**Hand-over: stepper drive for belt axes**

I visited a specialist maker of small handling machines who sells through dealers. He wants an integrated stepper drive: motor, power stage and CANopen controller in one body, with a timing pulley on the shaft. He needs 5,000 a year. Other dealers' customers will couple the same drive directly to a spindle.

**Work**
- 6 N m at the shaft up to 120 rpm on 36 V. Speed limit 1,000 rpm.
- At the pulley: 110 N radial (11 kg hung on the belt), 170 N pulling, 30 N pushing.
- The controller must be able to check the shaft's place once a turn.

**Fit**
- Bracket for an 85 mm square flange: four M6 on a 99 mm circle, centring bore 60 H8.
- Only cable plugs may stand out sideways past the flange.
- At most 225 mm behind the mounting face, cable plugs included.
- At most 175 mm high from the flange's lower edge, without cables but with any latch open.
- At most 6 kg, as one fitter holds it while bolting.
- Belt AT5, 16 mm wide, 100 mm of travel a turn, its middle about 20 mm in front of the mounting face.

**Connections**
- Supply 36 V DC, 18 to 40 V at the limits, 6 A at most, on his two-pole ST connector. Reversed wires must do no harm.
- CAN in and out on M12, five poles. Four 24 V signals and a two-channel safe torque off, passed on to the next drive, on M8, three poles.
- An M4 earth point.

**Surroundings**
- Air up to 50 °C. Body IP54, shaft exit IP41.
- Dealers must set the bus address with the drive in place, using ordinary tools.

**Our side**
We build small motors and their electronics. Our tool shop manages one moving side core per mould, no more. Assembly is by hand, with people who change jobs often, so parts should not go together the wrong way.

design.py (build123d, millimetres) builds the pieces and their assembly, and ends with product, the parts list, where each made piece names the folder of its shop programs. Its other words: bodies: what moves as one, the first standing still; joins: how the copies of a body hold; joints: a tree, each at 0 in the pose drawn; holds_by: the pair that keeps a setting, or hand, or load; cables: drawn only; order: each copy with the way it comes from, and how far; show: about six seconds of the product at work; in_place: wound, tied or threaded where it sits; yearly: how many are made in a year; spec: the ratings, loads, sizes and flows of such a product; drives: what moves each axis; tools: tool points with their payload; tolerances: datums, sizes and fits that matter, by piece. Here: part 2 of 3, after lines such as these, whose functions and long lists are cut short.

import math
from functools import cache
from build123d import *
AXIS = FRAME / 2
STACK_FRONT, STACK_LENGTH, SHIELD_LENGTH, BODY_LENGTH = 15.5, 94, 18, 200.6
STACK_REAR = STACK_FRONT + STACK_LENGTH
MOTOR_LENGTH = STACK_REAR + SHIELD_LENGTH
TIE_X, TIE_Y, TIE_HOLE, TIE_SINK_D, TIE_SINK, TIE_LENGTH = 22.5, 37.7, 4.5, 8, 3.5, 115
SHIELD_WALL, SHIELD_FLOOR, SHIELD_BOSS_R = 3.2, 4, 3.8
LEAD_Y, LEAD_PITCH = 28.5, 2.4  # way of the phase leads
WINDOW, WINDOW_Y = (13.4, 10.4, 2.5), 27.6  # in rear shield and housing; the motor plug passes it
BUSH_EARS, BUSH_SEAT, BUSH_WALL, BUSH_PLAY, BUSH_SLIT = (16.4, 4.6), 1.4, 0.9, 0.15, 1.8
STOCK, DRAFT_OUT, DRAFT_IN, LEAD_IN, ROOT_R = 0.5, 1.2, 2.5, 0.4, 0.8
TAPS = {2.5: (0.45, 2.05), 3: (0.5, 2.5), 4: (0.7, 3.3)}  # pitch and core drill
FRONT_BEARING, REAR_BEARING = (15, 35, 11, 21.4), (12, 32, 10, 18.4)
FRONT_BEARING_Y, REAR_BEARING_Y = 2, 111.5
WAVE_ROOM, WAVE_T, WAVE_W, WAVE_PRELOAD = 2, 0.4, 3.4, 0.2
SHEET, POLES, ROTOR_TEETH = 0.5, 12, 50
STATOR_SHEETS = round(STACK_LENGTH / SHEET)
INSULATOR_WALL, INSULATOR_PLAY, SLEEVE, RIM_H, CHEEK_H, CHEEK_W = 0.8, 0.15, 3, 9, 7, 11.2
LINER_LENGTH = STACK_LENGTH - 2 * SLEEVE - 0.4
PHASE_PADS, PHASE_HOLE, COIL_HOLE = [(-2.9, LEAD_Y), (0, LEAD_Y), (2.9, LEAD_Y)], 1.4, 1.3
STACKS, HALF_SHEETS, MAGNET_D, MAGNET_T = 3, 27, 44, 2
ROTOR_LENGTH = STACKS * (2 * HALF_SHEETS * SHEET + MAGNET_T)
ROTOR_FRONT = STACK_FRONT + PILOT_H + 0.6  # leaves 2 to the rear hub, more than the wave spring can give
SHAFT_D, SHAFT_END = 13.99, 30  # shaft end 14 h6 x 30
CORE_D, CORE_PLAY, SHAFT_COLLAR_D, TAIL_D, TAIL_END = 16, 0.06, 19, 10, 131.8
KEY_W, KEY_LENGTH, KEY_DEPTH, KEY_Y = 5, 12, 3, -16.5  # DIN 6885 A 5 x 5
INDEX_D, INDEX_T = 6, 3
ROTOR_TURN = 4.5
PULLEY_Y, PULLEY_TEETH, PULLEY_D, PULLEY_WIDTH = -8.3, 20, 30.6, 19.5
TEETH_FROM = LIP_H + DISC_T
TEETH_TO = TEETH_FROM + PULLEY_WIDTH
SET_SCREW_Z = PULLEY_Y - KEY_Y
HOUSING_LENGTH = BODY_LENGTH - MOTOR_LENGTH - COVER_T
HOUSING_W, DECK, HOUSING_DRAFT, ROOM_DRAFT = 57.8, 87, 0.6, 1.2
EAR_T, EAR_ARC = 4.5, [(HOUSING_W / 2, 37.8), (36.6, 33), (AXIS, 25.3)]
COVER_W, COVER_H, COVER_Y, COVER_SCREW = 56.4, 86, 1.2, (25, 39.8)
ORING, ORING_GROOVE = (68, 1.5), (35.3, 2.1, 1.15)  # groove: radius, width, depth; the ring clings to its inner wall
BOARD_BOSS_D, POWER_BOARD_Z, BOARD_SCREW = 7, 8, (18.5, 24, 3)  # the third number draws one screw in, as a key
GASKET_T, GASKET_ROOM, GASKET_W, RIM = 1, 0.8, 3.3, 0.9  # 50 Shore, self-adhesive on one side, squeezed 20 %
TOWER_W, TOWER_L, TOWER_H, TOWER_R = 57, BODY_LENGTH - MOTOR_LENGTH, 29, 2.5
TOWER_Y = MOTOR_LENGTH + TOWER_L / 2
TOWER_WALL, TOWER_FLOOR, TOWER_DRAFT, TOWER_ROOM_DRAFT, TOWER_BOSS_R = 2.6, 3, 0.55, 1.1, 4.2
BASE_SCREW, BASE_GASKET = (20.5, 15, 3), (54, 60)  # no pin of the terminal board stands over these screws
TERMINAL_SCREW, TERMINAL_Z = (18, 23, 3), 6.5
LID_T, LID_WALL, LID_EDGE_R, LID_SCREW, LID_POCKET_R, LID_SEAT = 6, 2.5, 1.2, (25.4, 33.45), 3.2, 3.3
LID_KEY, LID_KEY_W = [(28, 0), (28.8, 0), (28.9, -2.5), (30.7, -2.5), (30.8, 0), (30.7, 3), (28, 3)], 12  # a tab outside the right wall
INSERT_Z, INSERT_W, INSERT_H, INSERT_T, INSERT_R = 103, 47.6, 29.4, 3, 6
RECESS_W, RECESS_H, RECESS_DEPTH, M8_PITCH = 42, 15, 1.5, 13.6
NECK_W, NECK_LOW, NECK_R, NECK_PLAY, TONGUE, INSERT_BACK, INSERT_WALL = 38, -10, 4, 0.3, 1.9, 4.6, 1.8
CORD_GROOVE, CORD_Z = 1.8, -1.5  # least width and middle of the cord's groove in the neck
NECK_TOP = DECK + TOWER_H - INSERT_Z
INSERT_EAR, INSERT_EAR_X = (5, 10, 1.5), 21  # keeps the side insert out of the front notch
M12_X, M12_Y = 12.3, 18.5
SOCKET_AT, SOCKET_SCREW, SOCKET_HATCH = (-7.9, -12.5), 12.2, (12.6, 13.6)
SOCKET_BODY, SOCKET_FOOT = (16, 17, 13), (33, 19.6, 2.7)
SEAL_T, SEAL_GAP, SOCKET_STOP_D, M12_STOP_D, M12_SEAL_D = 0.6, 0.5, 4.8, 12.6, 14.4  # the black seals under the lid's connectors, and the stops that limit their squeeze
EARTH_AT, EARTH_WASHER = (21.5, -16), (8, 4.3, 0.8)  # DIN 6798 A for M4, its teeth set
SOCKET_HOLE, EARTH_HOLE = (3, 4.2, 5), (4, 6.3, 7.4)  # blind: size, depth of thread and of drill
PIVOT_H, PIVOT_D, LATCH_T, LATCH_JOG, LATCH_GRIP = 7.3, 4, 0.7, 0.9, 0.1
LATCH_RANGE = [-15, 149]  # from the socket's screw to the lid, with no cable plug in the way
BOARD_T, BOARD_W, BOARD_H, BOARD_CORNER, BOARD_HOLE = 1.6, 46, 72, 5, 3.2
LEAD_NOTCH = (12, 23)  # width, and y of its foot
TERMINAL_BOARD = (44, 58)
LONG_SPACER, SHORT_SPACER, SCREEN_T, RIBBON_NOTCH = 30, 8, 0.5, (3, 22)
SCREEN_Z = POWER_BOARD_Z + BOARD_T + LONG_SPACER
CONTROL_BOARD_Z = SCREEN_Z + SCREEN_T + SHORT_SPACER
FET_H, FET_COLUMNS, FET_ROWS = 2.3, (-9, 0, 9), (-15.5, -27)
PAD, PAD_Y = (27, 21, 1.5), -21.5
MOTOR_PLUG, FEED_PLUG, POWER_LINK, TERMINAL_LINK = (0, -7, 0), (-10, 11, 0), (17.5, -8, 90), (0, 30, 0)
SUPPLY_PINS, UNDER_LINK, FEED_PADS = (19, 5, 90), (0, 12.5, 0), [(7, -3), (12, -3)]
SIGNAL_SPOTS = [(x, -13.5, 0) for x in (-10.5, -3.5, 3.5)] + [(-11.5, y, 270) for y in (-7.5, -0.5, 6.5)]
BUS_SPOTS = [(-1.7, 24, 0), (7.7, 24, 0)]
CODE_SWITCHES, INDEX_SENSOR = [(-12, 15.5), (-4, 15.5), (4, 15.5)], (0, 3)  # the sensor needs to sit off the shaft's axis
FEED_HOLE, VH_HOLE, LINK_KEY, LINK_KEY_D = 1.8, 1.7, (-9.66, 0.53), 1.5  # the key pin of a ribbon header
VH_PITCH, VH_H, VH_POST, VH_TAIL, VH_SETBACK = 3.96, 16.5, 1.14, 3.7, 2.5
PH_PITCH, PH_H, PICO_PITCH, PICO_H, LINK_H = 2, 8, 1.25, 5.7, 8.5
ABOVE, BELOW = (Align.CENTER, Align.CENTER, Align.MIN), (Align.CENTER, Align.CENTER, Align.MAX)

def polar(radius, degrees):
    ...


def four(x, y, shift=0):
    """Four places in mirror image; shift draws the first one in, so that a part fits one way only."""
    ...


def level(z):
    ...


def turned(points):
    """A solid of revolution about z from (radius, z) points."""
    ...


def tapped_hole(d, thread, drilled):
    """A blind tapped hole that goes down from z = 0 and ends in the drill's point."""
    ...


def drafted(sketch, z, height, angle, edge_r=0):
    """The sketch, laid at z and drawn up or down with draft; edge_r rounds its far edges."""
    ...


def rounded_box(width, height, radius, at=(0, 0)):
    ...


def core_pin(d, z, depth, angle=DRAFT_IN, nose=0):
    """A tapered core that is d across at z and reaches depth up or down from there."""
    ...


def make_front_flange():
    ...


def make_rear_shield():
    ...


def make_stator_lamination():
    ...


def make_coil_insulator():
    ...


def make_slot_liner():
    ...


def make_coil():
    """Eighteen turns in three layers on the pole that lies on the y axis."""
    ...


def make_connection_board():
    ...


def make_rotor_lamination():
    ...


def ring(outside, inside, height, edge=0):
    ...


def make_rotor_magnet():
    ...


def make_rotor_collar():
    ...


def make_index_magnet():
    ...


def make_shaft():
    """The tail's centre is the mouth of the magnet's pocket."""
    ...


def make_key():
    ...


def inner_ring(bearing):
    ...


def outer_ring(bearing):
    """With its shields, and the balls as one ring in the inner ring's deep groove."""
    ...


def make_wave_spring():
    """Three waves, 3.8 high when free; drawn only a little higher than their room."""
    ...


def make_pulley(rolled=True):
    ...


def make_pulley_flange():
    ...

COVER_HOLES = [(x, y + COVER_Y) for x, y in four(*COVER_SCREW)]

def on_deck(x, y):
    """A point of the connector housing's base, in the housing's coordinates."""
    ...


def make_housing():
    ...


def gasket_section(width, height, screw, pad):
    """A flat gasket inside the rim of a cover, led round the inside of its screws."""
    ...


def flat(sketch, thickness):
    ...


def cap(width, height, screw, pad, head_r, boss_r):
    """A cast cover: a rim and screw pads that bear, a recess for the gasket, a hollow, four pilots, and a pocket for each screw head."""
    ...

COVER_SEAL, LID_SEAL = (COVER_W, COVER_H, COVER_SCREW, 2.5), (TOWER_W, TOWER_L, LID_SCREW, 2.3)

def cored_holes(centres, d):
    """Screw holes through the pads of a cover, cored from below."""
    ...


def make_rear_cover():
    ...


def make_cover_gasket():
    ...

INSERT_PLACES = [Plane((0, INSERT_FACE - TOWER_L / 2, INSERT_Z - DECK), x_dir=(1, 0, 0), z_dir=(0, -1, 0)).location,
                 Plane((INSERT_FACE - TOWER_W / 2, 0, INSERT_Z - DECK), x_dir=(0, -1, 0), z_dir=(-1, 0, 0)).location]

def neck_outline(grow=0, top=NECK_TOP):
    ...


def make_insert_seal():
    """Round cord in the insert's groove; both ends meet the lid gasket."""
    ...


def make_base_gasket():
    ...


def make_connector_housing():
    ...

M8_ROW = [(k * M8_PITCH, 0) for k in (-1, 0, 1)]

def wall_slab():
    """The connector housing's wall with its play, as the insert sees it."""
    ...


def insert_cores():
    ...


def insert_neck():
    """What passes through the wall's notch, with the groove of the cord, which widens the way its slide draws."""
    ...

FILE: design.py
def make_front_insert():
    with BuildSketch() as plate:
        Rectangle(INSERT_W, INSERT_H)
        fillet(plate.vertices().group_by(Axis.Y)[0], INSERT_R)
        fillet(plate.vertices().group_by(Axis.Y)[-1], 1.5)
    with BuildSketch() as recess:
        SlotOverall(RECESS_W, RECESS_H)
    with BuildSketch() as pockets:
        with Locations((0, (NECK_TOP + NECK_LOW) / 2)):
            RectangleRounded(NECK_W - 2 * INSERT_WALL - 0.8, NECK_TOP - NECK_LOW - 2 * INSERT_WALL, 2)
        with Locations(*M8_ROW):
            Circle(5.7, mode=Mode.SUBTRACT)
    with BuildPart() as part:
        add(drafted(plate.sketch, -1, INSERT_T + 1, 2, 0.6))
        with Locations((0, NECK_TOP, 0.3)):
            Box(2 * INSERT_W, 10, 5, align=(Align.CENTER, Align.MIN, Align.MAX), mode=Mode.SUBTRACT)  # clears the lid's edge
        extrude(neck_outline(TONGUE), amount=-INSERT_BACK)
        add(wall_slab(), mode=Mode.SUBTRACT)
        add(insert_neck())
        add(drafted(recess.sketch, INSERT_T, -RECESS_DEPTH, 25), mode=Mode.SUBTRACT)
        add(drafted(pockets.sketch, -INSERT_BACK, INSERT_BACK - 0.3, 1.5), mode=Mode.SUBTRACT)
        add(insert_cores(), mode=Mode.SUBTRACT)
    return part.part


def make_side_insert():
    """Like the front insert, with two ears behind the wall that strike the corner bosses of the front notch."""
    with BuildPart() as part:
        add(make_front_insert())
        with Locations(*[(side * INSERT_EAR_X, NECK_TOP - INSERT_EAR[1] / 2, -INSERT_BACK) for side in (-1, 1)]):
            Box(*INSERT_EAR, align=ABOVE)
    return part.part


SOCKET_SCREWS = [(SOCKET_AT[0] + side * SOCKET_SCREW, SOCKET_AT[1]) for side in (-1, 1)]
M12_ROW = [(-M12_X, M12_Y), (M12_X, M12_Y)]


def lid_cores():
    """The socket's hatch, the leads of the M12 threads and the screw holes, all cored from below."""
    pin = core_pin(10.7, GASKET_ROOM, LID_T - GASKET_ROOM)
    with BuildPart() as part:
        add(drafted(rounded_box(*SOCKET_HATCH, 1.5, SOCKET_AT), LID_T, -LID_WALL, -3))
        with Locations(*M12_ROW):
            add(pin)
        add(cored_holes(four(*LID_SCREW), 2.9))
    return part.part


def lid_boss(r, hole=None, cap_r=None):
    """Hangs from the lid's ceiling, with a cove at its root; a cap closes it under a blind hole."""
    ceiling = LID_T - LID_WALL
    with BuildPart() as part:
        with BuildSketch(Plane.XZ) as section:
            Polygon((0, GASKET_ROOM), (r, GASKET_ROOM), (r + 0.2, ceiling), (r + 1.2, ceiling), (r + 1.2, ceiling + 0.5), (0, ceiling + 0.5), align=None)
            fillet(section.vertices().sort_by_distance((r + 0.2, ceiling))[0], ROOT_R)
        revolve(axis=Axis.Z)
        if hole:
            add(core_pin(2 * cap_r, GASKET_ROOM, LID_T - hole[2] - 1.5 - GASKET_ROOM, 1.5, ROOT_R))
    return part.part


@cache
def cast_lid():
    bosses = [(SOCKET_SCREWS, lid_boss(3.3, SOCKET_HOLE, 2.6)), ([EARTH_AT], lid_boss(3.8, EARTH_HOLE, 2.75)), (M12_ROW, lid_boss(8.3))]
    with BuildPart() as part:
        add(cap(*LID_SEAL, LID_POCKET_R, TOWER_BOSS_R))
        with BuildSketch(Plane.XZ):
            Polygon(*LID_KEY, align=None)
        extrude(amount=LID_KEY_W / 2, both=True)  # on the left, the side insert would stand in its way
        for centres, boss in bosses:
            with Locations(*centres):
                add(boss)
        add(lid_cores(), mode=Mode.SUBTRACT)
        add(Pos(*EARTH_AT) * core_pin(TAPS[4][1] - 0.3, LID_T, -EARTH_HOLE[1], 1.5, ROOT_R), mode=Mode.SUBTRACT)  # keeps the earth's boss free of pores
    return part.part


def make_lid():
    holes = [(SOCKET_SCREWS, tapped_hole(*SOCKET_HOLE)), ([EARTH_AT], tapped_hole(*EARTH_HOLE))]
    with BuildPart() as part:
        add(cast_lid())
        for centres, hole in holes:
            with Locations(*[(x, y, LID_T) for x, y in centres]):
                add(hole, mode=Mode.SUBTRACT)
        with Locations(*M12_ROW):
            Hole(6)  # M12 x 1
    return part.part


def make_lid_gasket():
    return flat(gasket_section(*LID_SEAL), GASKET_T)


# ---- Boards, heat shield and thermal pad ----
def board_section(notch=False):
    with BuildSketch() as sketch:
        Rectangle(BOARD_W, BOARD_H)
        chamfer(sketch.vertices(), BOARD_CORNER)
        if notch:
            with Locations((0, LEAD_NOTCH[1] + BOARD_H / 2)):
                RectangleRounded(LEAD_NOTCH[0], BOARD_H, 2, mode=Mode.SUBTRACT)
        with Locations(*four(*BOARD_SCREW)):
            Circle(BOARD_HOLE / 2, mode=Mode.SUBTRACT)
    return sketch.sketch


def drilled_board(section, pin_rows=(), keys=(), wires=()):
    """A board with its larger holes: rows of power pins, key pins of ribbon headers, and wires."""
    with BuildSketch() as sketch:
        add(section)
        for (x, y, turn), count in pin_rows:
            with Locations(Location((x, y), turn)):
                with GridLocations(VH_PITCH, 0, count, 1):
                    Circle(VH_HOLE / 2, mode=Mode.SUBTRACT)
        for (x, y, turn), side in keys:
            with Locations(Location((x, y), turn) * Pos(side * LINK_KEY[0], LINK_KEY[1])):
                Circle(LINK_KEY_D / 2, mode=Mode.SUBTRACT)
        for at in wires:
            with Locations(at):
                Circle(FEED_HOLE / 2, mode=Mode.SUBTRACT)
    return flat(sketch.sketch, BOARD_T)


def make_power_board():
    return drilled_board(board_section(notch=True), [(MOTOR_PLUG, 3), (FEED_PLUG, 2)], [(POWER_LINK, 1)])


def make_control_board():
    return drilled_board(board_section(), keys=[(POWER_LINK, 1), (TERMINAL_LINK, 1)])


def make_heat_shield():
    """The boards' outline, notched where the power ribbon passes."""
    with BuildSketch() as sketch:
        add(board_section())
        with Locations((BOARD_W / 2, POWER_LINK[1])):
            RectangleRounded(2 * RIBBON_NOTCH[0], RIBBON_NOTCH[1], 2, mode=Mode.SUBTRACT)
    return flat(sketch.sketch, SCREEN_T)


def terminal_section():
    with BuildSketch() as sketch:
        RectangleRounded(*TERMINAL_BOARD, 2)
        with Locations(*four(*TERMINAL_SCREW)):
            Circle(BOARD_HOLE / 2, mode=Mode.SUBTRACT)
    return sketch.sketch


def make_terminal_board():
    return drilled_board(terminal_section(), [(SUPPLY_PINS, 2)], [(UNDER_LINK, -1)], FEED_PADS)


def make_thermal_pad():
    return flat(rounded_box(*PAD[:2], 1.5), PAD[2])


BUSH_LOW, BUSH_TOP = -SHIELD_FLOOR - 0.5, EAR_T + 0.5


def bush_outline(inset):
    width, height, radius = WINDOW
    return rounded_box(width - 2 * inset, height - 2 * inset, radius - inset)


def bush_core():
    """The bore, and the slit through which the leads are pressed in."""
    with BuildSketch() as section:
        add(bush_outline(BUSH_PLAY + BUSH_WALL))
        Rectangle(BUSH_SLIT, WINDOW[1], align=(Align.CENTER, Align.MIN))
    return drafted(section.sketch, BUSH_LOW, BUSH_TOP - BUSH_LOW, 0.6)


def make_lead_bush():
    """Lines the windows in rear shield and housing, and is trapped between the two by its ears."""
    with BuildPart() as part:
        for end in (BUSH_LOW, BUSH_TOP):
            add(drafted(bush_outline(BUSH_PLAY), 0, end, 0.6))
        add(drafted(rounded_box(*BUSH_EARS, 1), 0, 0.2 - BUSH_SEAT, 1))
        add(bush_core(), mode=Mode.SUBTRACT)
    return part.part


# ---- Bought parts ----
def make_transistor():
    """TO-252, lying on z = 0 with its tab toward +y."""
    with BuildPart() as part:
        Box(6.5, 6.2, FET_H, align=ABOVE)
        with Locations((0, 3.5, 0)):
            Box(5.3, 1, 0.5, align=ABOVE)
        with Locations((-2.28, -4.4, 0), (2.28, -4.4, 0)):
            Box(0.8, 2.8, 0.5, align=ABOVE)
    return part.part


def make_index_sensor():
    """SOT-23, lying on z = 0."""
    with BuildPart() as part:
        Box(2.9, 1.3, 1.1, align=ABOVE)
        with Locations((-0.95, -0.9, 0), (0.95, -0.9, 0), (0, 0.9, 0)):
            Box(0.4, 0.7, 0.15, align=ABOVE)
    return part.part


def make_code_switch():
    """A rotary switch with a slot for a small screwdriver."""
    with BuildPart() as part:
        Box(7, 7, 3, align=ABOVE)
        with Locations((0, 0, 3)):
            Box(3.6, 0.7, 0.8, align=BELOW, mode=Mode.SUBTRACT)
    return part.part


def pan_screw(d, length, head_d, head_h):
    """ISO 7045, with its cross recess."""
    with BuildPart() as part:
        with BuildSketch(Plane.XZ):
            with BuildLine():
                Polyline((0, head_h), (0, -length), (d * 0.38, -length), (d / 2, d * 0.12 - length), (d / 2, 0), (head_d / 2, 0), (head_d / 2, head_h * 0.45))
                RadiusArc((head_d / 2, head_h * 0.45), (head_d * 0.28, head_h), -head_h)
                Line((head_d * 0.28, head_h), (0, head_h))
            make_face()
        revolve(axis=Axis.Z)
        with Locations((0, 0, head_h)):
            Box(d, d / 4, head_h * 0.6, align=BELOW, mode=Mode.SUBTRACT)
            Box(d / 4, d, head_h * 0.6, align=BELOW, mode=Mode.SUBTRACT)
    return part.part


def cap_screw(d, length, head_d, key, star=False):
    """A cheese head with a hexagon socket, or a lower one with a six-lobe socket."""
    high = 0.78 * d if star else d
    with BuildPart() as part:
        add(turned([(0, -length), (d * 0.38, -length), (d / 2, d * 0.12 - length), (d / 2, 0), (head_d / 2, 0), (head_d / 2, high - 0.4), (head_d / 2 - 0.4, high), (0, high)]))
        with BuildSketch(level(high)):
            if star:
                Circle(key / 2)
                with PolarLocations(key * 0.58, 6):
                    Circle(key * 0.22, mode=Mode.SUBTRACT)
            else:
                RegularPolygon(key / 2, 6, major_radius=False)
        extrude(amount=-0.5 * d, mode=Mode.SUBTRACT)
    return part.part


def make_set_screw():
    with BuildPart() as part:
        add(turned([(0, -5), (1.55, -5), (2, -4.5), (2, 0), (0, 0)]))
        with BuildSketch():
            RegularPolygon(1, 6, major_radius=False)
        extrude(amount=-2, mode=Mode.SUBTRACT)
    return part.part


def make_toothed_washer():
    outside, inside, height = EARTH_WASHER
    with BuildPart() as part:
        with BuildSketch():
            Circle(outside / 2)
            Circle(inside / 2, mode=Mode.SUBTRACT)
            with PolarLocations(outside / 2, 11):
                Rectangle(2, 1, mode=Mode.SUBTRACT)
        extrude(amount=height)
    return part.part


def spacer(length):
    """Hexagon spacer, M3 stud below and M3 hole above."""
    with BuildPart() as part:
        with BuildSketch():
            RegularPolygon(2.75, 6, major_radius=False)
        extrude(amount=length)
        Cylinder(1.5, 6, align=BELOW)
        with Locations((0, 0, length)):
            Hole(1.5, 6)
    return part.part


def make_o_ring():
    with BuildPart() as part:
        Torus(sum(ORING) / 2, ORING[1] / 2)
    return part.part


def round_shell(d, across, hex_h, tail, barrel, bore, gap=0):
    """A round panel connector's shell: mounting thread below z = 0, hexagon, and barrel; gap is the room for a flat seal."""
    corner = across / math.sqrt(3)
    under = [(M12_STOP_D / 2, 0), (M12_STOP_D / 2, gap), (corner, gap)] if gap else [(corner, 0)]
    with BuildPart() as part:
        with BuildSketch():
            RegularPolygon(across / 2, 6, major_radius=False, rotation=30)
        extrude(amount=hex_h)
        add(turned([(0, 0), *under, (corner, hex_h - 0.45), (across / 2, hex_h), (0, hex_h)]), mode=Mode.INTERSECT)
        add(turned([(0, -tail), (d / 2 - 0.4, -tail), (d / 2, 0.4 - tail), (d / 2, hex_h), *barrel, (0, barrel[-1][1])]))
        Hole(d / 2 - 1)
        if bore:
            with Locations((0, 0, hex_h)):
                Cylinder(bore / 2, 20, align=ABOVE, mode=Mode.SUBTRACT)
    return part.part


def contact_carrier(d, low, top, head=None, holes=0):
    """The black insulator in a round connector; head is a wider part (diameter, from z)."""
    with BuildPart() as part:
        with Locations((0, 0, low)):
            Cylinder(d / 2, top - low, align=ABOVE)
        if head:
            with Locations((0, 0, head[1])):
                Cylinder(head[0] / 2, top - head[1], align=ABOVE)
        if holes:
            with Locations((0, 0, top)):
                with PolarLocations(d * 0.28, holes, start_angle=-90):
                    Hole(0.55, 4)
    return part.part


M8_THREAD, M8_NUT, M8_TAIL, M12_TAIL = 9, 2.5, 9.3, 8
M8_PINS = [polar(1.7, angle) for angle in (0, 180, 270)]


def make_m8_plug_shell():
    return round_shell(8, 10, 2.5, M8_THREAD, [(4, 7.1), (3.6, 7.5)], 0)


def make_m8_nut():
    with BuildPart() as part:
        with BuildSketch():
            RegularPolygon(5, 6, major_radius=False, rotation=30)
            Circle(4, mode=Mode.SUBTRACT)
        extrude(amount=M8_NUT)
    return part.part


def make_m8_plug_carrier():
    with BuildPart() as part:
        add(contact_carrier(6, -M8_TAIL, 7.2))
        with Locations((0, 0, 7.2)):
            Hole(2.75, 4)
            with Locations(*M8_PINS):
                Hole(0.5, 10)
    return part.part


def make_m8_pin():
    return ring(1, 0, 9.6, 0.2)


def make_m8_socket_shell():
    return round_shell(8, 10, 2.5, M8_THREAD, [(4.9, 2.5), (4.9, 5.1), (4.6, 5.4)], 8)


def make_m8_socket_carrier():
    return contact_carrier(6, -M8_TAIL, 4.9, (7.9, 2.5), 3)


def make_m12_plug_shell():
    return round_shell(12, 14, 2, 6, [(5.4, 2), (5.4, 6), (5.9, 6.5), (5.9, 16), (5.4, 16.5)], 0, SEAL_GAP)


def make_m12_plug_carrier():
    with BuildPart() as part:
        add(contact_carrier(10, -M12_TAIL, 17.4, (10.2, 16.5)))
        with Locations((0, 0, 17.4)):
            Hole(4.2, 9)
            with Locations((0, 0, -9)):
                with Locations((0, 0), *four(1.77, 1.77)):
                    Cylinder(0.5, 6.5, align=ABOVE)
    return part.part


M12_SOCKET_H = 10.7


def make_m12_socket_shell():
    return round_shell(12, 14.5, 2, 6, [(6.85, 2), (6.85, M12_SOCKET_H)], 12, SEAL_GAP)


def make_m12_seal():
    return ring(M12_SEAL_D, M12_STOP_D, SEAL_T)


def make_m12_socket_carrier():
    with BuildPart() as part:
        add(contact_carrier(10, -M12_TAIL, 2))
        add(contact_carrier(8, 2, M12_SOCKET_H - 1, holes=4))
    return part.part


def make_m12_cap():
    with BuildPart() as part:
        with BuildSketch(Plane.XZ):
            with BuildLine():
                Polyline((0, 5), (0, 0), (4.5, 0), (4.5, -5), (6, -5), (6, 0), (7, 0), (7, 1.8))
                RadiusArc((7, 1.8), (0, 5), -9.3)
            make_face()
        revolve(axis=Axis.Z)
    return part.part


def socket_foot():
    width, (long, wide, _) = SOCKET_BODY[0], SOCKET_FOOT
    with BuildSketch() as foot:
        Polygon((long / 2, -3), (long / 2, 3), (width / 2, wide / 2), (-width / 2, wide / 2), (-long / 2, 3), (-long / 2, -3), (-width / 2, -wide / 2), (width / 2, -wide / 2), align=None)
        fillet(foot.vertices(), 2)
    return foot.sketch


def make_socket_seal():
    with BuildSketch() as sketch:
        add(socket_foot())
        RectangleRounded(*SOCKET_HATCH, 1.5, mode=Mode.SUBTRACT)
        with GridLocations(2 * SOCKET_SCREW, 0, 2, 1):
            Circle(SOCKET_STOP_D / 2 + 0.1, mode=Mode.SUBTRACT)
    return flat(sketch.sketch, SEAL_T)


def make_supply_socket():
    """Two-pole rectangular panel plug on a lozenge foot, with two pivots for its latch."""
    width, depth, height = SOCKET_BODY
    thick = SOCKET_FOOT[2]
    with BuildPart() as part:
        with Locations((0, 0, SEAL_GAP)):
            add([flat(socket_foot(), thick - SEAL_GAP), flat(rounded_box(width, depth, 0.8), height - SEAL_GAP)])
            add(flat(rounded_box(SOCKET_HATCH[0] - 0.6, SOCKET_HATCH[1] - 0.6, 1.5), -5 - SEAL_GAP))
        with GridLocations(2 * SOCKET_SCREW, 0, 2, 1):
            Cylinder(SOCKET_STOP_D / 2, SEAL_GAP, align=ABOVE)
        with Locations((0, 0, PIVOT_H)):
            Cylinder(PIVOT_D / 2, depth + 4, rotation=(90, 0, 0))
        with Locations((0, 0, height)):
            Box(width - 2.6, depth - 2.6, height - thick, align=BELOW, mode=Mode.SUBTRACT)
        with Locations((0, -3.5, -8), (0, 3.5, -8)):
            Box(3, 1, 18, align=ABOVE)
        with Locations((-SOCKET_SCREW, 0), (SOCKET_SCREW, 0)):
            Hole(1.65)
    return part.part


def latch_cheek():
    """One side of the latch, about its pivot; z = 0 lies against the socket's side."""
    with BuildSketch() as eye:
        Circle(4.1)
        Polygon((0, -3.5), (0, 3.7), (-4.8, 3.5), (-4.8, -3.4), align=None)
        Circle(PIVOT_D / 2 + 0.05, mode=Mode.SUBTRACT)
    with BuildSketch() as arm:
        with BuildLine():
            Polyline((-4.1, 3.5), (-4.1, -3.4), (-8, -3.2), (-12.2, -1.2), (-19.9, 6.7), (-16.2, 10.4), (-12.3, 6))
            ThreePointArc((-12.3, 6), (-8.6, 3.5), (-4.1, 3.5))
        make_face()
    with BuildSketch() as hook:
        with BuildLine():
            Polyline((-6.9, 11.2), (-11.7, 7), (-12.8, 5.9), (-16.7, 9.9), (-11.8, 14.3))
            ThreePointArc((-11.8, 14.3), (-8.2, 14.3), (-6.9, 11.2))
        make_face()
    with BuildSketch() as step:
        Polygon((-4.1, 3.5), (-4.8, 3.5), (-4.8, -3.4), (-4.1, -3.4), align=None)
        Polygon((-12.3, 6.4), (-16.2, 10.4), (-16.7, 9.9), (-12.8, 5.9), align=None)
    with BuildPart() as part:
        add(flat(eye.sketch, LATCH_T))
        add(flat(hook.sketch, LATCH_T))
        add(flat(step.sketch, LATCH_JOG + LATCH_T))
        with Locations((0, 0, LATCH_JOG)):
            add(flat(arm.sketch, LATCH_T))
    return part.part


def make_latch():
    """Two cheeks that spring against the socket, the bridge between them and the thumb tab; the pivot is the z axis."""
    side = SOCKET_BODY[1] / 2 - LATCH_GRIP
    cheek = latch_cheek()
    with BuildPart() as part:
        with Locations((0, 0, side)):
            add(cheek)
        mirror(about=Plane.XY)
        with BuildSketch():
            Polygon((-12.2, -1.2), (-11.7, -0.7), (-19.4, 7.2), (-19.9, 6.7), align=None)
        extrude(amount=side + LATCH_JOG + LATCH_T, both=True)
        with BuildSketch():
            Polygon((-19.6, 6.5), (-19.2, 7.2), (-23.6, 7.1), (-25.2, 6.5), (-25, 5.9), (-23.5, 6.4), align=None)
        extrude(amount=side - 1, both=True)
    return part.part


def header(width, depth, height, floor):
    """A shrouded header, keyed by a slot on one side."""
    with BuildPart() as part:
        Box(width, depth, height, align=ABOVE)
        with Locations((0, 0, floor)):
            Box(width - 1.2, depth - 1.2, height, align=ABOVE, mode=Mode.SUBTRACT)
            with Locations((0, depth / 2, 0)):
                Box(1.6, 2, height, align=ABOVE, mode=Mode.SUBTRACT)
    return part.part


def power_header(size, poles):
    """An upright VH header with its solder tails."""
    with BuildPart() as part:
        add(header(*size[:4]))
        with GridLocations(VH_PITCH, 0, poles, 1):
            Box(VH_POST, VH_POST, VH_TAIL, align=BELOW)
    return part.part


def make_supply_header():
    """A side-entry VH header; its tails leave at the back and turn down (-y) through the board."""
    with BuildPart() as part:
        add(header(*VH2_SIDE[:4]))
        with GridLocations(VH_PITCH, 0, 2, 1):
            Box(VH_POST, VH_POST, VH_SETBACK + VH_POST / 2, align=BELOW)
            with Locations((0, 0, -VH_SETBACK)):
                Box(VH_POST, VH2_SIDE[1] / 2 + VH_TAIL, VH_POST, align=(Align.CENTER, Align.MAX, Align.CENTER))
    return part.part


def plug(width, depth, height, floor, top):
    with BuildPart() as part:
        with Locations((0, 0, floor)):
            Box(width - 1.2, depth - 1.2, top - floor, align=ABOVE)
            with Locations((0, depth / 2 - 0.4, 0)):
                Box(1.5, 0.8, top - floor, align=ABOVE)
        with Locations((0, 0, height + 0.2)):
            Box(width, depth - 0.6, top - height - 0.2, align=ABOVE)
    return part.part


# Width, depth, height of the header, height of its floor, top of the plug.
VH2, VH3, VH2_SIDE = (7.9, 8.5, 9.4, 3.2, VH_H), (11.8, 8.5, 9.4, 3.2, VH_H), (7.9, 8.5, 11, 5, VH_H + 0.5)
PH3, PICO3, LINK = (7.9, 4.5, 6, 1.5, PH_H), (5.5, 3.2, 4.2, 1.2, PICO_H), (19.8, 5, 4, 1.2, LINK_H)


# ---- Places ----
def rearward(y):
    """z along the shaft toward the rear, y up."""
    return Plane((0, y, AXIS), x_dir=(-1, 0, 0), z_dir=(0, 1, 0)).location


def forward(y):
    return Plane((0, y, AXIS), x_dir=(1, 0, 0), z_dir=(0, -1, 0)).location


def on_rotor(y):
    return rearward(y) * Rot(0, 0, -ROTOR_TURN)


def on_board(board, spot):
    return board * Pos(spot[0], spot[1], BOARD_T) * Rot(0, 0, spot[2])


def point(place, *xyz):
    return [round(v, 3) for v in (place * Pos(*xyz)).position]


FLIP = Rot(0, 180, 0)
HOUSING = rearward(MOTOR_LENGTH)
POWER_BOARD, CONTROL_BOARD = HOUSING * Pos(0, 0, POWER_BOARD_Z), HOUSING * Pos(0, 0, CONTROL_BOARD_Z)
RING_BOARD_AT = rearward(STACK_REAR + RIM_H)
TOWER = Pos(0, TOWER_Y, DECK)
TERMINAL = TOWER * Pos(0, 0, TERMINAL_Z)
LID = TOWER * Pos(0, 0, TOWER_H)
PULLEY = forward(PULLEY_Y) * Rot(0, 0, ROTOR_TURN)
SOCKET = LID * Pos(*SOCKET_AT, LID_T)
M8_PLACES = [TOWER * place * Pos(way * x, y, INSERT_T - RECESS_DEPTH) for place, way in zip(INSERT_PLACES, (1, -1)) for x, y in M8_ROW]
M12_PLACES = [LID * Pos(x, y, LID_T) * Rot(0, 0, 15) for x, y in M12_ROW]
SUPPLY_AT = TERMINAL * Pos(SUPPLY_PINS[0] - VH_SETBACK, SUPPLY_PINS[1], BOARD_T + VH2_SIDE[1] / 2) * Rot(0, -90, 0) * Rot(0, 0, -90)
LINKS = [on_board(POWER_BOARD, POWER_LINK), on_board(CONTROL_BOARD, POWER_LINK), on_board(CONTROL_BOARD, TERMINAL_LINK), TERMINAL * Pos(*UNDER_LINK[:2]) * FLIP]
SIGNAL_PLUGS, BUS_PLUGS = ([on_board(TERMINAL, spot) for spot in spots] for spots in (SIGNAL_SPOTS, BUS_SPOTS))
STACK_PITCH = ROTOR_LENGTH / STACKS


def rotor_sheet_places():
    """North and south halves; like halves face each other from stack to stack."""
    places = []
    for stack in range(STACKS):
        for half in range(2):
            for k in range(HALF_SHEETS):
                y = ROTOR_FRONT + stack * STACK_PITCH + half * (HALF_SHEETS * SHEET + MAGNET_T) + k * SHEET
                places.append(on_rotor(y + SHEET) * FLIP if (stack + half) % 2 else on_rotor(y))
    return places


if __name__ == "__main__":
    stator_sheet, rotor_sheet, liner, coil = make_stator_lamination(), make_rotor_lamination(), make_slot_liner(), make_coil()
    insulator, magnet, disc, code_switch = make_coil_insulator(), make_rotor_magnet(), make_pulley_flange(), make_code_switch()
    tie_screw, housing_screw = cap_screw(4, TIE_LENGTH, 7, 3.9, star=True), cap_screw(4, 14, 7, 3)
    m3x6, m3x8, m3x10, lid_screw = pan_screw(3, 6, 5.6, 2.4), pan_screw(3, 8, 5.6, 2.4), pan_screw(3, 10, 5.6, 2.4), pan_screw(2.5, 10, 5, 2.1)
    transistor, long_spacer, short_spacer = make_transistor(), spacer(LONG_SPACER), spacer(SHORT_SPACER)
    m8_shell, m8_carrier, m8_pin, m8_nut, cord = make_m8_socket_shell(), make_m8_socket_carrier(), make_m8_pin(), make_m8_nut(), make_insert_seal()
    link_header, link_plug, signal_header, signal_plug = header(*LINK[:4]), plug(*LINK), header(*PICO3[:4]), plug(*PICO3)
    bus_header, bus_plug, m12_seal = header(*PH3[:4]), plug(*PH3), make_m12_seal()
    assembly = Compound(children=[
        rearward(0) * make_front_flange(),  # Front flange-1
        *[rearward(STACK_FRONT + k * SHEET) * stator_sheet for k in range(STATOR_SHEETS)],  # Stator lamination
        *[rearward(STACK_FRONT + (STACK_LENGTH - LINER_LENGTH) / 2) * Rot(0, 0, (k + 0.5) * 360 / POLES) * liner for k in range(POLES)],  # Slot liner
        *[place * insulator for place in (forward(STACK_FRONT), rearward(STACK_REAR))],  # Coil insulator
        *[rearward(STACK_FRONT) * Rot(0, 0, k * 360 / POLES) * coil for k in range(POLES)],  # Coil
        RING_BOARD_AT * make_connection_board(),  # Connection board-1
        rearward(STACK_REAR) * make_rear_shield(),  # Rear shield-1
        *[forward(TIE_SINK) * Pos(x, y) * tie_screw for x, y in four(TIE_X, TIE_Y)],  # Tie screw
        rearward(FRONT_BEARING_Y) * outer_ring(FRONT_BEARING),  # Front bearing outer ring-1
        rearward(FRONT_BEARING_Y) * inner_ring(FRONT_BEARING),  # Front bearing inner ring-1
        rearward(REAR_BEARING_Y) * outer_ring(REAR_BEARING),  # Rear bearing outer ring-1
        rearward(REAR_BEARING_Y) * inner_ring(REAR_BEARING),  # Rear bearing inner ring-1
        rearward(REAR_BEARING_Y + REAR_BEARING[2] - WAVE_PRELOAD) * make_wave_spring(),  # Wave spring-1
        on_rotor(0) * make_shaft(),  # Shaft-1
        *[place * rotor_sheet for place in rotor_sheet_places()],  # Rotor lamination
        *[on_rotor(ROTOR_FRONT + HALF_SHEETS * SHEET + k * STACK_PITCH) * magnet for k in range(STACKS)],  # Rotor magnet
        on_rotor(ROTOR_FRONT + ROTOR_LENGTH) * make_rotor_collar(),  # Rotor collar-1
        on_rotor(TAIL_END - INDEX_T) * make_index_magnet(),  # Index magnet-1
        on_rotor(KEY_Y) * Pos(0, KEY_DEPTH - SHAFT_D / 2) * Rot(90, 0, 0) * make_key(),  # Key-1
        PULLEY * make_pulley(),  # Pulley-1
        *[PULLEY * place * disc for place in (Pos(0, 0, TEETH_FROM) * FLIP, Pos(0, 0, TEETH_TO))],  # Pulley flange
        PULLEY * Pos(0, KEY_DEPTH - SHAFT_D / 2 - KEY_W - 5, SET_SCREW_Z) * Rot(90, 0, 0) * make_set_screw(),  # Set screw-1
        HOUSING * Pos(0, 0, ORING_GROOVE[2] / 2) * make_o_ring(),  # Motor seal-1
        HOUSING * make_housing(),  # Housing-1
        *[HOUSING * Pos(x, y, EAR_T) * housing_screw for x, y in four(TIE_Y, TIE_X)],  # Housing screw
        HOUSING * Pos(0, WINDOW_Y) * make_lead_bush(),  # Lead bush-1
        HOUSING * Pos(0, PAD_Y, EAR_T) * make_thermal_pad(),  # Thermal pad-1
        POWER_BOARD * make_power_board(),  # Power board-1
        *[POWER_BOARD * Pos(x, y) * FLIP * transistor for x in FET_COLUMNS for y in FET_ROWS],  # Transistor
        POWER_BOARD * Pos(*INDEX_SENSOR) * FLIP * make_index_sensor(),  # Index sensor-1
        on_board(POWER_BOARD, MOTOR_PLUG) * power_header(VH3, 3),  # Motor header-1
        on_board(POWER_BOARD, MOTOR_PLUG) * plug(*VH3),  # Motor plug-1
        on_board(POWER_BOARD, FEED_PLUG) * power_header(VH2, 2),  # Feed header-1
        on_board(POWER_BOARD, FEED_PLUG) * plug(*VH2),  # Feed plug-1
        *[POWER_BOARD * Pos(x, y, BOARD_T) * long_spacer for x, y in four(*BOARD_SCREW)],  # Long spacer
        HOUSING * Pos(0, 0, SCREEN_Z) * make_heat_shield(),  # Heat shield-1
        *[HOUSING * Pos(x, y, SCREEN_Z + SCREEN_T) * short_spacer for x, y in four(*BOARD_SCREW)],  # Short spacer
        CONTROL_BOARD * make_control_board(),  # Control board-1
        *[board * Pos(x, y, BOARD_T) * m3x6 for board, screw in ((CONTROL_BOARD, BOARD_SCREW), (TERMINAL, TERMINAL_SCREW)) for x, y in four(*screw)],  # Board screw
        *[place * link_header for place in LINKS],  # Ribbon header
        *[place * link_plug for place in LINKS],  # Ribbon plug
        HOUSING * Pos(0, COVER_Y, HOUSING_LENGTH + GASKET_ROOM - GASKET_T) * make_cover_gasket(),  # Cover gasket-1
        HOUSING * Pos(0, COVER_Y, HOUSING_LENGTH) * make_rear_cover(),  # Rear cover-1
        *[HOUSING * Pos(x, y, HOUSING_LENGTH + LID_SEAT) * m3x10 for x, y in COVER_HOLES],  # Cover screw
        TOWER * Pos(0, 0, GASKET_ROOM - GASKET_T) * make_base_gasket(),  # Base gasket-1
        TOWER * make_connector_housing(),  # Connector housing-1
        *[TOWER * Pos(x, y, TOWER_FLOOR) * m3x8 for x, y in four(*BASE_SCREW)],  # Base screw

        TERMINAL * make_terminal_board(),  # Terminal board-1
        *[TERMINAL * Pos(x, y, BOARD_T) * code_switch for x, y in CODE_SWITCHES],  # Code switch
        SUPPLY_AT * make_supply_header(),  # Supply header-1
        SUPPLY_AT * plug(*VH2_SIDE),  # Supply plug-1
        *[place * signal_header for place in SIGNAL_PLUGS],  # Signal header
        *[place * signal_plug for place in SIGNAL_PLUGS],  # Signal plug
        *[place * bus_header for place in BUS_PLUGS],  # Bus header
        *[place * bus_plug for place in BUS_PLUGS],  # Bus plug
        TOWER * INSERT_PLACES[0] * make_front_insert(),  # Front insert-1
        TOWER * INSERT_PLACES[1] * make_side_insert(),  # Side insert-1
        *[TOWER * place * Pos(0, 0, CORD_Z) * cord for place in INSERT_PLACES],  # Insert seal
        *[place * Pos(0, 0, RECESS_DEPTH - INSERT_T - INSERT_BACK - M8_NUT) * m8_nut for place in M8_PLACES],  # M8 nut
        M8_PLACES[0] * Rot(0, 0, 8) * make_m8_plug_shell(),  # M8 plug shell-1
        M8_PLACES[0] * make_m8_plug_carrier(),  # M8 plug carrier-1
        *[M8_PLACES[0] * Pos(x, y, -2.8) * m8_pin for x, y in M8_PINS],  # M8 pin
        *[place * m8_shell for place in M8_PLACES[1:]],  # M8 socket shell
        *[place * m8_carrier for place in M8_PLACES[1:]],  # M8 socket carrier
        LID * Pos(0, 0, GASKET_ROOM - GASKET_T) * make_lid_gasket(),  # Lid gasket-1
        LID * make_lid(),  # Lid-1
        *[LID * Pos(x, y, LID_SEAT) * lid_screw for x, y in four(*LID_SCREW)],  # Lid screw
        *[place * m12_seal for place in M12_PLACES],  # M12 seal
        M12_PLACES[0] * make_m12_plug_shell(),  # M12 plug shell-1
        M12_PLACES[0] * make_m12_plug_carrier(),  # M12 plug carrier-1
        M12_PLACES[1] * make_m12_socket_shell(),  # M12 socket shell-1
        M12_PLACES[1] * make_m12_socket_carrier(),  # M12 socket carrier-1
        M12_PLACES[1] * Pos(0, 0, M12_SOCKET_H) * make_m12_cap(),  # M12 cap-1
        SOCKET * make_socket_seal(),  # Socket seal-1
        SOCKET * make_supply_socket(),  # Supply socket-1
        SOCKET * Pos(0, 0, PIVOT_H) * Rot(90, 0, 0) * make_latch(),  # Latch-1
        *[LID * Pos(x, y, LID_T + SOCKET_FOOT[2]) * m3x6 for x, y in SOCKET_SCREWS],  # Socket screw
        LID * Pos(*EARTH_AT, LID_T) * make_toothed_washer(),  # Earth washer-1
        LID * Pos(*EARTH_AT, LID_T + EARTH_WASHER[2]) * pan_screw(4, 6, 8, 3.1),  # Earth screw-1
    ])


def copies(name, count, first=1):
    return [f"{name}-{k}" for k in range(first, first + count)]


def put(names, way, travel):
    return {"put": [names] if isinstance(names, str) else names, "from": way, "travel": travel}


def made(name, material, finish, **more):
    return {name: {"folder": name.lower().replace(" ", "_"), "material": material, "finish": finish, **more}}


def bought(name, what, material, finish, grams, **more):
    return {name: {"bought": what, "material": material, "finish": finish, "grams": grams, **more}}


def thread(male, d, pitch, z0, z1):
    return {"male": male, "d": d, "pitch": pitch, "from": [0, 0, z0], "to": [0, 0, z1]}


def connector(name, what, header_grams, plug_grams, colour="white"):
    return {**bought(f"{name} header", f"{what} header", "PA6", f"{colour} plastic", header_grams),
            **bought(f"{name} plug", f"{what} plug with crimp contacts", "PA6", f"{colour} plastic", plug_grams)}


def lead(d, colour, *stations):
    return {"d": d, "finish": f"{colour} plastic", "through": [["frame", list(at), list(way)] for at, way in stations]}


FRONT, REAR, UP, DOWN, LEFT, RIGHT = [0, -1, 0], [0, 1, 0], [0, 0, 1], [0, 0, -1], [-1, 0, 0], [1, 0, 0]
STATOR_PACK, ROTOR_SHEETS = copies("Stator lamination", STATOR_SHEETS), copies("Rotor lamination", 2 * STACKS * HALF_SHEETS)
ROTOR_HALVES = [ROTOR_SHEETS[half * HALF_SHEETS:(half + 1) * HALF_SHEETS] for half in range(2 * STACKS)]
ROTOR_PACK = [name for k, half in enumerate(ROTOR_HALVES) for name in half + ([] if k % 2 else [f"Rotor magnet-{k // 2 + 1}"])]
PLUGGED = [("Motor", 1, "Power board-1"), ("Feed", 1, "Power board-1"), ("Ribbon", 1, "Power board-1"), ("Ribbon", 2, "Control board-1"), ("Ribbon", 3, "Control board-1"),
           ("Ribbon", 4, "Terminal board-1"), ("Supply", 1, "Terminal board-1"),
           *[(name, k + 1, "Terminal board-1") for name, spots in (("Signal", SIGNAL_SPOTS), ("Bus", BUS_SPOTS)) for k in range(len(spots))]]
M8_UNITS = [["M8 plug shell-1", "M8 plug carrier-1", *copies("M8 pin", 3)]] + [[f"M8 socket shell-{k}", f"M8 socket carrier-{k}"] for k in range(1, 6)]
M12_UNITS = [[f"M12 {kind} shell-1", f"M12 {kind} carrier-1"] for kind in ("plug", "socket")]
KEY_WAY = [math.sin(math.radians(ROTOR_TURN)), 0, -math.cos(math.radians(ROTOR_TURN))]


def stacked(group, sheets):
    return {"group": group, "steps": [{"put": sheets[:1]}, *[put(name, REAR, 5) for name in sheets[1:]]]}


def phase_lead(k, colour):
    """From the connection board, through both windows and the power board's notch, and round into the motor plug."""
    x, top = (k - 1) * VH_PITCH, POWER_BOARD_Z + BOARD_T + VH_H
    return lead(2, colour, (point(RING_BOARD_AT, *PHASE_PADS[k], BOARD_T), REAR), (point(HOUSING, (k - 1) * LEAD_PITCH, LEAD_Y, 1.2 - SHIELD_FLOOR), REAR),
                (point(HOUSING, (k - 1) * LEAD_PITCH, LEAD_Y, top), REAR), (point(HOUSING, x, LEAD_Y - 8, top + 8.5), DOWN),
                (point(HOUSING, x, MOTOR_PLUG[1] + 8.5, top + 8.5), DOWN), (point(HOUSING, x, MOTOR_PLUG[1], top), FRONT))


def feed_lead(k, colour):
    end = point(on_board(POWER_BOARD, FEED_PLUG), (0.5 - k) * VH_PITCH, 0, VH_H)
    start = point(TERMINAL, *FEED_PADS[k], 0)
    return lead(2.2, colour, (start, DOWN), ((end[0], start[1], end[2] + start[1] - end[1]), DOWN), (end, FRONT))


def in_tower(*stations):
    return [(point(TOWER, *at), way) for at, way in stations]


def supply_lead(k, colour):
    """From the socket once round under the lid, and over and down into the plug: slack to lift the lid and unplug it."""
    x, y, top = SOCKET_AT[0], SOCKET_AT[1] + 3.5 - 7 * k, TOWER_H + LID_T - 8
    end = point(SUPPLY_AT, (0.5 - k) * VH_PITCH, 0, VH2_SIDE[4])
    pin, lane, r, low = end[1] - TOWER_Y, -11 - 3.5 * k, 6.8, end[2] - DECK
    bow = (pin - lane) / 2
    loop = in_tower(((x, y, top), DOWN), ((x + r, y, top - r), RIGHT), ((10.5, lane, 21.5), RIGHT), ((10.5 + bow, lane + bow, 23.5), [0, 1, 0.25]),
                    ((10.5, pin, low + 2 * r), LEFT), ((-1, pin, low + 2 * r), LEFT), ((-1 - r, pin, low + r), DOWN))
    return lead(2.2, colour, *loop, (end, RIGHT))


def signal_lead(k, core, colour):
    """One of the three cores from an M8 connector, in an arch over the terminal board and down into its plug."""
    side = k >= len(M8_ROW)
    start, inward = Vector(point(M8_PLACES[k], (core - 1) * 1.8, 0, -M8_TAIL)), Vector(RIGHT if side else REAR)
    end = Vector(point(SIGNAL_PLUGS[k], (core - 1) * PICO_PITCH, 0, PICO_H))
    way = Vector(end.X - start.X, end.Y - start.Y).normalized()
    return lead(1, colour, (start, inward), (end + (Vector(UP) - way) * 3.1, way), (end, DOWN))


def bus_lead(k, core, colour):
    """From an M12 connector in a loop under the lid, so that the lid lifts, and into its plug."""
    side, lane, turn = 2 * k - 1, 23.3, 27.4
    pin, row = BUS_SPOTS[k][0] + PH_PITCH * (core - 1), BUS_SPOTS[k][1]
    x, r = M12_X + 4.3, 4.3 - 1.2 * side * (core - 1)
    loop = in_tower(((side * (x - r), M12_Y, TOWER_H + LID_T - M12_TAIL), DOWN), ((side * (x - r), M12_Y - 3.7, lane), FRONT), ((side * x, M12_Y - 3.7 - r, lane), [side, 0, 0]),
                    ((side * (x + r), M12_Y - 3.7, lane), REAR), ((side * (x + r), turn, lane), REAR), ((side * x, turn + r, lane), [-side, 0, 0]),
                    ((pin, row + 3.2, TERMINAL_Z + BOARD_T + PH_H + 3.2), FRONT))
    return lead(1, colour, *loop, (point(TERMINAL, pin, row, BOARD_T + PH_H), DOWN))


RIBBON_Z = LINK_H - 2
RIBBON_ENTRY, RIBBON_LOOP = CONTROL_BOARD_Z + BOARD_T + RIBBON_Z, HOUSING_LENGTH - 1.3


def in_housing(*stations):
    return [(point(HOUSING, *at), way) for at, way in stations]


def power_ribbon():
    """75 long. Laid flat on the wall, it lets its plug hang outside while shield and controller go in; then it loops over into its header."""
    x, y, _ = POWER_LINK
    wall, low, r = BOARD_W / 2 + 0.8, POWER_BOARD_Z + BOARD_T + RIBBON_Z, (RIBBON_LOOP - RIBBON_ENTRY) / 2
    inner = x - LINK[1] / 2
    return lead(1, "grey", *in_housing(((x + LINK[1] / 2, y, low), LEFT), ((wall - 0.4, y, low + 3.4), REAR), ((wall, y, CONTROL_BOARD_Z), REAR), ((wall, y, RIBBON_LOOP - 4), REAR),
                                       ((wall - 4, y, RIBBON_LOOP), RIGHT), ((inner, y, RIBBON_LOOP), RIGHT), ((inner - r, y, RIBBON_LOOP - r), FRONT), ((inner, y, RIBBON_ENTRY), LEFT)))


def terminal_ribbon():
    """62 long, and laid out along the ceiling in the same way; the slack also lets the terminal board lift."""
    _, y, z = on_deck(0, UNDER_LINK[1] + LINK[1] / 2)
    x, foot, lane, r = TERMINAL_LINK[0], TERMINAL_LINK[1] - LINK[1] / 2, BOARD_H / 2 + 1, (RIBBON_LOOP - RIBBON_ENTRY) / 2
    return lead(1, "grey", *in_housing(((x, y, z), REAR), ((x, y - 4, z + 4), DOWN), ((x, lane, z + 7.5), REAR), ((x, lane, RIBBON_LOOP - 3.5), REAR), ((x, lane - 3.5, RIBBON_LOOP), DOWN),
                                       ((x, foot - 10, RIBBON_LOOP), DOWN), ((x, foot - 10 - r, RIBBON_LOOP - r), FRONT), ((x, foot - 10, RIBBON_ENTRY), UP), ((x, foot, RIBBON_ENTRY), UP)))


# Each M8 connector comes with an O-ring under its hexagon, which is not drawn
M8_PLUG, M8_SOCKET = (f"M8 x 1 panel {kind}, 3 poles, IEC 61076-2-104, with O-ring" for kind in ("plug", "socket"))
M12_PLUG, M12_SOCKET = (f"M12 x 1 panel {kind}, 5 poles, A-coded, IEC 61076-2-101" for kind in ("plug", "socket"))
product = {
    "name": "Integrated three-phase stepper drive, 85 mm, 6 N m, CANopen, with timing pulley",
    "yearly": 5000,
    "pieces": {
        **made("Front flange", "aluminium A380", "aluminium"),  # only its turned face is bright, the rest is painted black
        **made("Stator lamination", "electrical steel M400-50A", "#2b2b2e paint"),  # ground and painted as a bonded pack, not one by one
        **made("Slot liner", "PET", "white plastic"),
        **made("Coil insulator", "PA6-GF30 V0", "white plastic"),
        **made("Coil", "copper", "copper", flexible=True),  # enamelled wire, wound on its pole by a needle
        **made("Connection board", "FR4", "green plastic"),
        **made("Rear shield", "aluminium A380", "#2b2b2e paint"),
        **made("Shaft", "stainless steel 303", "stainless steel"),
        **made("Rotor lamination", "electrical steel M400-50A", "steel"),  # ground as a pack on the shaft
        **made("Rotor collar", "alloy steel 42CrMo4", "steel"),
        **made("Pulley", "steel C45", "steel", set=True),
        **made("Pulley flange", "steel DC01", "zinc steel"),
        **made("Housing", "aluminium A380", "#2b2b2e paint"),
        **made("Rear cover", "aluminium A380", "#2b2b2e paint"),
        **made("Connector housing", "zinc", "#74777b paint"),
        **made("Lid", "zinc", "#74777b paint"),
        **made("Front insert", "PA6-GF30 V0", "black plastic"),
        **made("Side insert", "PA6-GF30 V0", "black plastic"),  # from the same mould, with a block changed
        **made("Cover gasket", "rubber NBR", "black rubber"),
        **made("Base gasket", "rubber NBR", "black rubber"),
        **made("Lid gasket", "rubber NBR", "black rubber"),
        **made("Lead bush", "PA6", "black plastic"),
        **made("Thermal pad", "silicone", "#7f9cc0 rubber"),  # filled, 2 W/m K, tacky on one side
        **made("Heat shield", "aluminium 5052-H32", "aluminium"),
        **made("Power board", "FR4", "green plastic"),
        **made("Control board", "FR4", "green plastic"),
        **made("Terminal board", "FR4", "green plastic"),
        "Front bearing outer ring": {"bought": "BEARING 6202"},
        "Front bearing inner ring": {"bought": "BEARING 6202"},
        "Rear bearing outer ring": {"bought": "BEARING 6201"},
        "Rear bearing inner ring": {"bought": "BEARING 6201"},
        "Motor seal": {"bought": "ORING 68x1.5"},
        "Set screw": {"bought": "ISO4026 M4x5"},
        "Housing screw": {"bought": "ISO4762 M4x14"},
        "Board screw": {"bought": "ISO7045 M3x6"},
        "Earth screw": {"bought": "ISO7045 M4x6"},
        "Base screw": {"bought": "ISO7045 M3x8"},
        "Socket screw": {"bought": "ISO7045 M3x6"},
        "Cover screw": {"bought": "ISO7045 M3x10"},
        "Lid screw": {"bought": "ISO7045 M2.5x10"},
        **bought("Tie screw", "tie screw M4 x 115, 8.8, six-lobe head to ISO 14580, with locking patch", "steel", "zinc steel", 12, threads=[thread(True, 4, 0.7, 20 - TIE_LENGTH, -TIE_LENGTH)]),
        **bought("Wave spring", "bearing preload wave spring for a 32 bore, 31.4 x 24.6 x 0.4, 89 N at 2 high", "spring steel", "blackened steel", 0.95, flexible=True),
        **bought("Rotor magnet", "NdFeB ring magnet N38SH 44 x 16.2 x 2, axial, supplied unmagnetised", "NdFeB", "nickel", 19.7),
        **bought("Index magnet", "NdFeB disc magnet N35SH 6 x 3, magnetised across its diameter", "NdFeB", "nickel", 0.64),
        **bought("Key", "parallel key DIN 6885 A 5 x 5 x 12", "steel", "steel", 2.1),
        **bought("Earth washer", "toothed lock washer DIN 6798 A, M4", "spring steel", "zinc steel", 0.1),
        **bought("Insert seal", "round cord NBR 1.5, cut to length", "rubber NBR", "black rubber", 0.2),
        **bought("Index sensor", "Hall latch DRV5013AG, SOT-23", "epoxy", "black plastic", 0.01),
        **bought("Code switch", "rotary code switch, 16 positions, 7 x 7, surface-mounted", "PA6", "black plastic", 0.3),
        **bought("Transistor", "N-channel MOSFET IPD053N08N3, 80 V 90 A 5.3 milliohm, TO-252", "epoxy", "black plastic", 0.35),
        **bought("Long spacer", "hexagon spacer M3 x 30, male-female", "brass", "nickel", 6.6, threads=[thread(True, 3, 0.5, 0, -6), thread(False, 3, 0.5, LONG_SPACER, LONG_SPACER - 6)]),
        **bought("Short spacer", "hexagon spacer M3 x 8, male-female", "brass", "nickel", 1.8, threads=[thread(True, 3, 0.5, 0, -6), thread(False, 3, 0.5, SHORT_SPACER, SHORT_SPACER - 6)]),
        **connector("Motor", "JST VH 3-way 10 A", 1, 1.2),
        **connector("Feed", "JST VH 2-way 10 A", 0.7, 0.8),
        **connector("Supply", "JST VH 2-way 10 A side-entry", 0.8, 0.8),
        **connector("Signal", "Molex PicoBlade 3-way", 0.1, 0.1),
        **connector("Bus", "JST PH 3-way", 0.25, 0.25),
        **connector("Ribbon", "Micro-MaTch 14-way", 0.7, 0.8, "red"),
        **bought("M8 plug shell", M8_PLUG, "brass", "nickel", 3.3, threads=[thread(True, 8, 1, 0, -M8_THREAD)]),
        **bought("M8 plug carrier", M8_PLUG, "PA6", "black plastic", 0.5),
        **bought("M8 pin", M8_PLUG, "brass", "gold", 0.03),
        **bought("M8 socket shell", M8_SOCKET, "brass", "nickel", 3.3, threads=[thread(True, 8, 1, 0, -M8_THREAD)]),
        **bought("M8 socket carrier", M8_SOCKET, "PA6", "black plastic", 0.7),
        **bought("M8 nut", "lock nut M8 x 1 for panel connectors, 10 across flats", "brass", "nickel", 0.8, threads=[thread(False, 8, 1, 0, M8_NUT)]),
        **bought("M12 plug shell", M12_PLUG, "brass", "nickel", 5.6, threads=[thread(True, 12, 1, 0, -6)]),
        **bought("M12 plug carrier", M12_PLUG, "PA6", "black plastic", 2.4),
        **bought("M12 socket shell", M12_SOCKET, "brass", "nickel", 6, threads=[thread(True, 12, 1, 0, -6), thread(False, 12, 1, M12_SOCKET_H, 4)]),
        **bought("M12 socket carrier", M12_SOCKET, "PA6", "black plastic", 2),
        **bought("M12 seal", "flat seal for M12 panel connectors, NBR 0.6", "rubber NBR", "black rubber", 0.03),
        **bought("M12 cap", "M12 x 1 sealing cap", "PA6", "black plastic", 0.9, threads=[thread(True, 12, 1, 0, -5)]),
        **bought("Supply socket", "rectangular panel connector ST, 2 poles, 16 A", "PA6", "#7d7d80 plastic", 7),
        **bought("Socket seal", "flat seal for ST panel connectors, NBR 0.6", "rubber NBR", "black rubber", 0.2),
        **bought("Latch", "spring latch for ST connectors, clipped on", "stainless steel", "stainless steel", 3.7, flexible=True),
    },
    "bodies": {
        "frame": ["Front flange-1"],
        "rotor": ["Shaft-1", *ROTOR_PACK, "Rotor collar-1", "Index magnet-1", "Key-1", "Pulley-1", *copies("Pulley flange", 2), "Set screw-1",
                  "Front bearing inner ring-1", "Rear bearing inner ring-1"],
        "latch": ["Latch-1"],
    },
    "joins": [
        *[[a, b, "glue"] for pack in (STATOR_PACK, ROTOR_PACK) for a, b in zip(pack, pack[1:])],  # bonding varnish
        [ROTOR_PACK[0], "Shaft-1", "glue"],  # every sheet is keyed and bonded to the shaft
        *[[name, STATOR_PACK[STATOR_SHEETS // 2], "glue"] for name in copies("Slot liner", POLES)],  # impregnating varnish
        ["Coil insulator-1", STATOR_PACK[0], "glue"], ["Coil insulator-2", STATOR_PACK[-1], "glue"],  # the same varnish, and the coils over them
        *[[name, "Connection board-1", "solder"] for name in copies("Coil", POLES)],
        ["Connection board-1", "Coil insulator-2", "glue"],  # on the rim and its three pegs, by the same varnish
        ["Rotor collar-1", "Shaft-1", "press"], ["Index magnet-1", "Shaft-1", "glue"],
        *[[f"{end} bearing inner ring-1", "Shaft-1", "press"] for end in ("Front", "Rear")],
        *[[f"{name} gasket-1", f"{piece}-1", "glue"] for name, piece in (("Cover", "Rear cover"), ("Base", "Connector housing"), ("Lid", "Lid"))],  # self-adhesive
        *[[name, "Pulley-1", "stake"] for name in copies("Pulley flange", 2)],
        *[[name, "Power board-1", "solder"] for name in [*copies("Transistor", 6), "Index sensor-1"]],
        *[[name, "Terminal board-1", "solder"] for name in copies("Code switch", 3)],
        ["Thermal pad-1", "Housing-1", "glue"],
        ["Set screw-1", "Pulley-1", "glue"],  # threadlocker; the other screws have a locking patch, which only the tie screw's name says
        *[[unit[0], unit[1], "press"] for unit in M8_UNITS + M12_UNITS], *[[pin, "M8 plug carrier-1", "press"] for pin in copies("M8 pin", 3)],
        *[[f"{name} header-{k}", board, "solder"] for name, k, board in PLUGGED],
        *[[f"{name} plug-{k}", f"{name} header-{k}", "press"] for name, k, board in PLUGGED],  # held by their contacts and a small latch or detent
    ],
    "joints": [
        {"name": "shaft", "type": "hinge", "on": "frame", "moves": "rotor", "at": [0, FRONT_BEARING_Y + FRONT_BEARING[2] / 2, AXIS], "axis": [0, 1, 0]},
        {"name": "latch", "type": "hinge", "on": "frame", "moves": "latch", "at": point(SOCKET, 0, 0, PIVOT_H), "axis": [0, 1, 0], "range": LATCH_RANGE,
         "holds_by": ["Latch-1", "Supply socket-1"]},
    ],
    # 6 N m up to 120 rpm at 36 V; the pull-out torque falls from there to the limit of 1,000 rpm.
    "drives": [{"joint": "shaft", "by": [STATOR_PACK[STATOR_SHEETS // 2], ROTOR_SHEETS[len(ROTOR_SHEETS) // 2]], "rated": 6, "peak": 6, "speed": 6000, "brake": False}],
    "tools": [{"on": "Pulley-1", "at": [0, PULLEY_Y - (TEETH_FROM + TEETH_TO) / 2, AXIS], "payload_kg": 11}],  # the rated belt pull of 110 N, as a weight
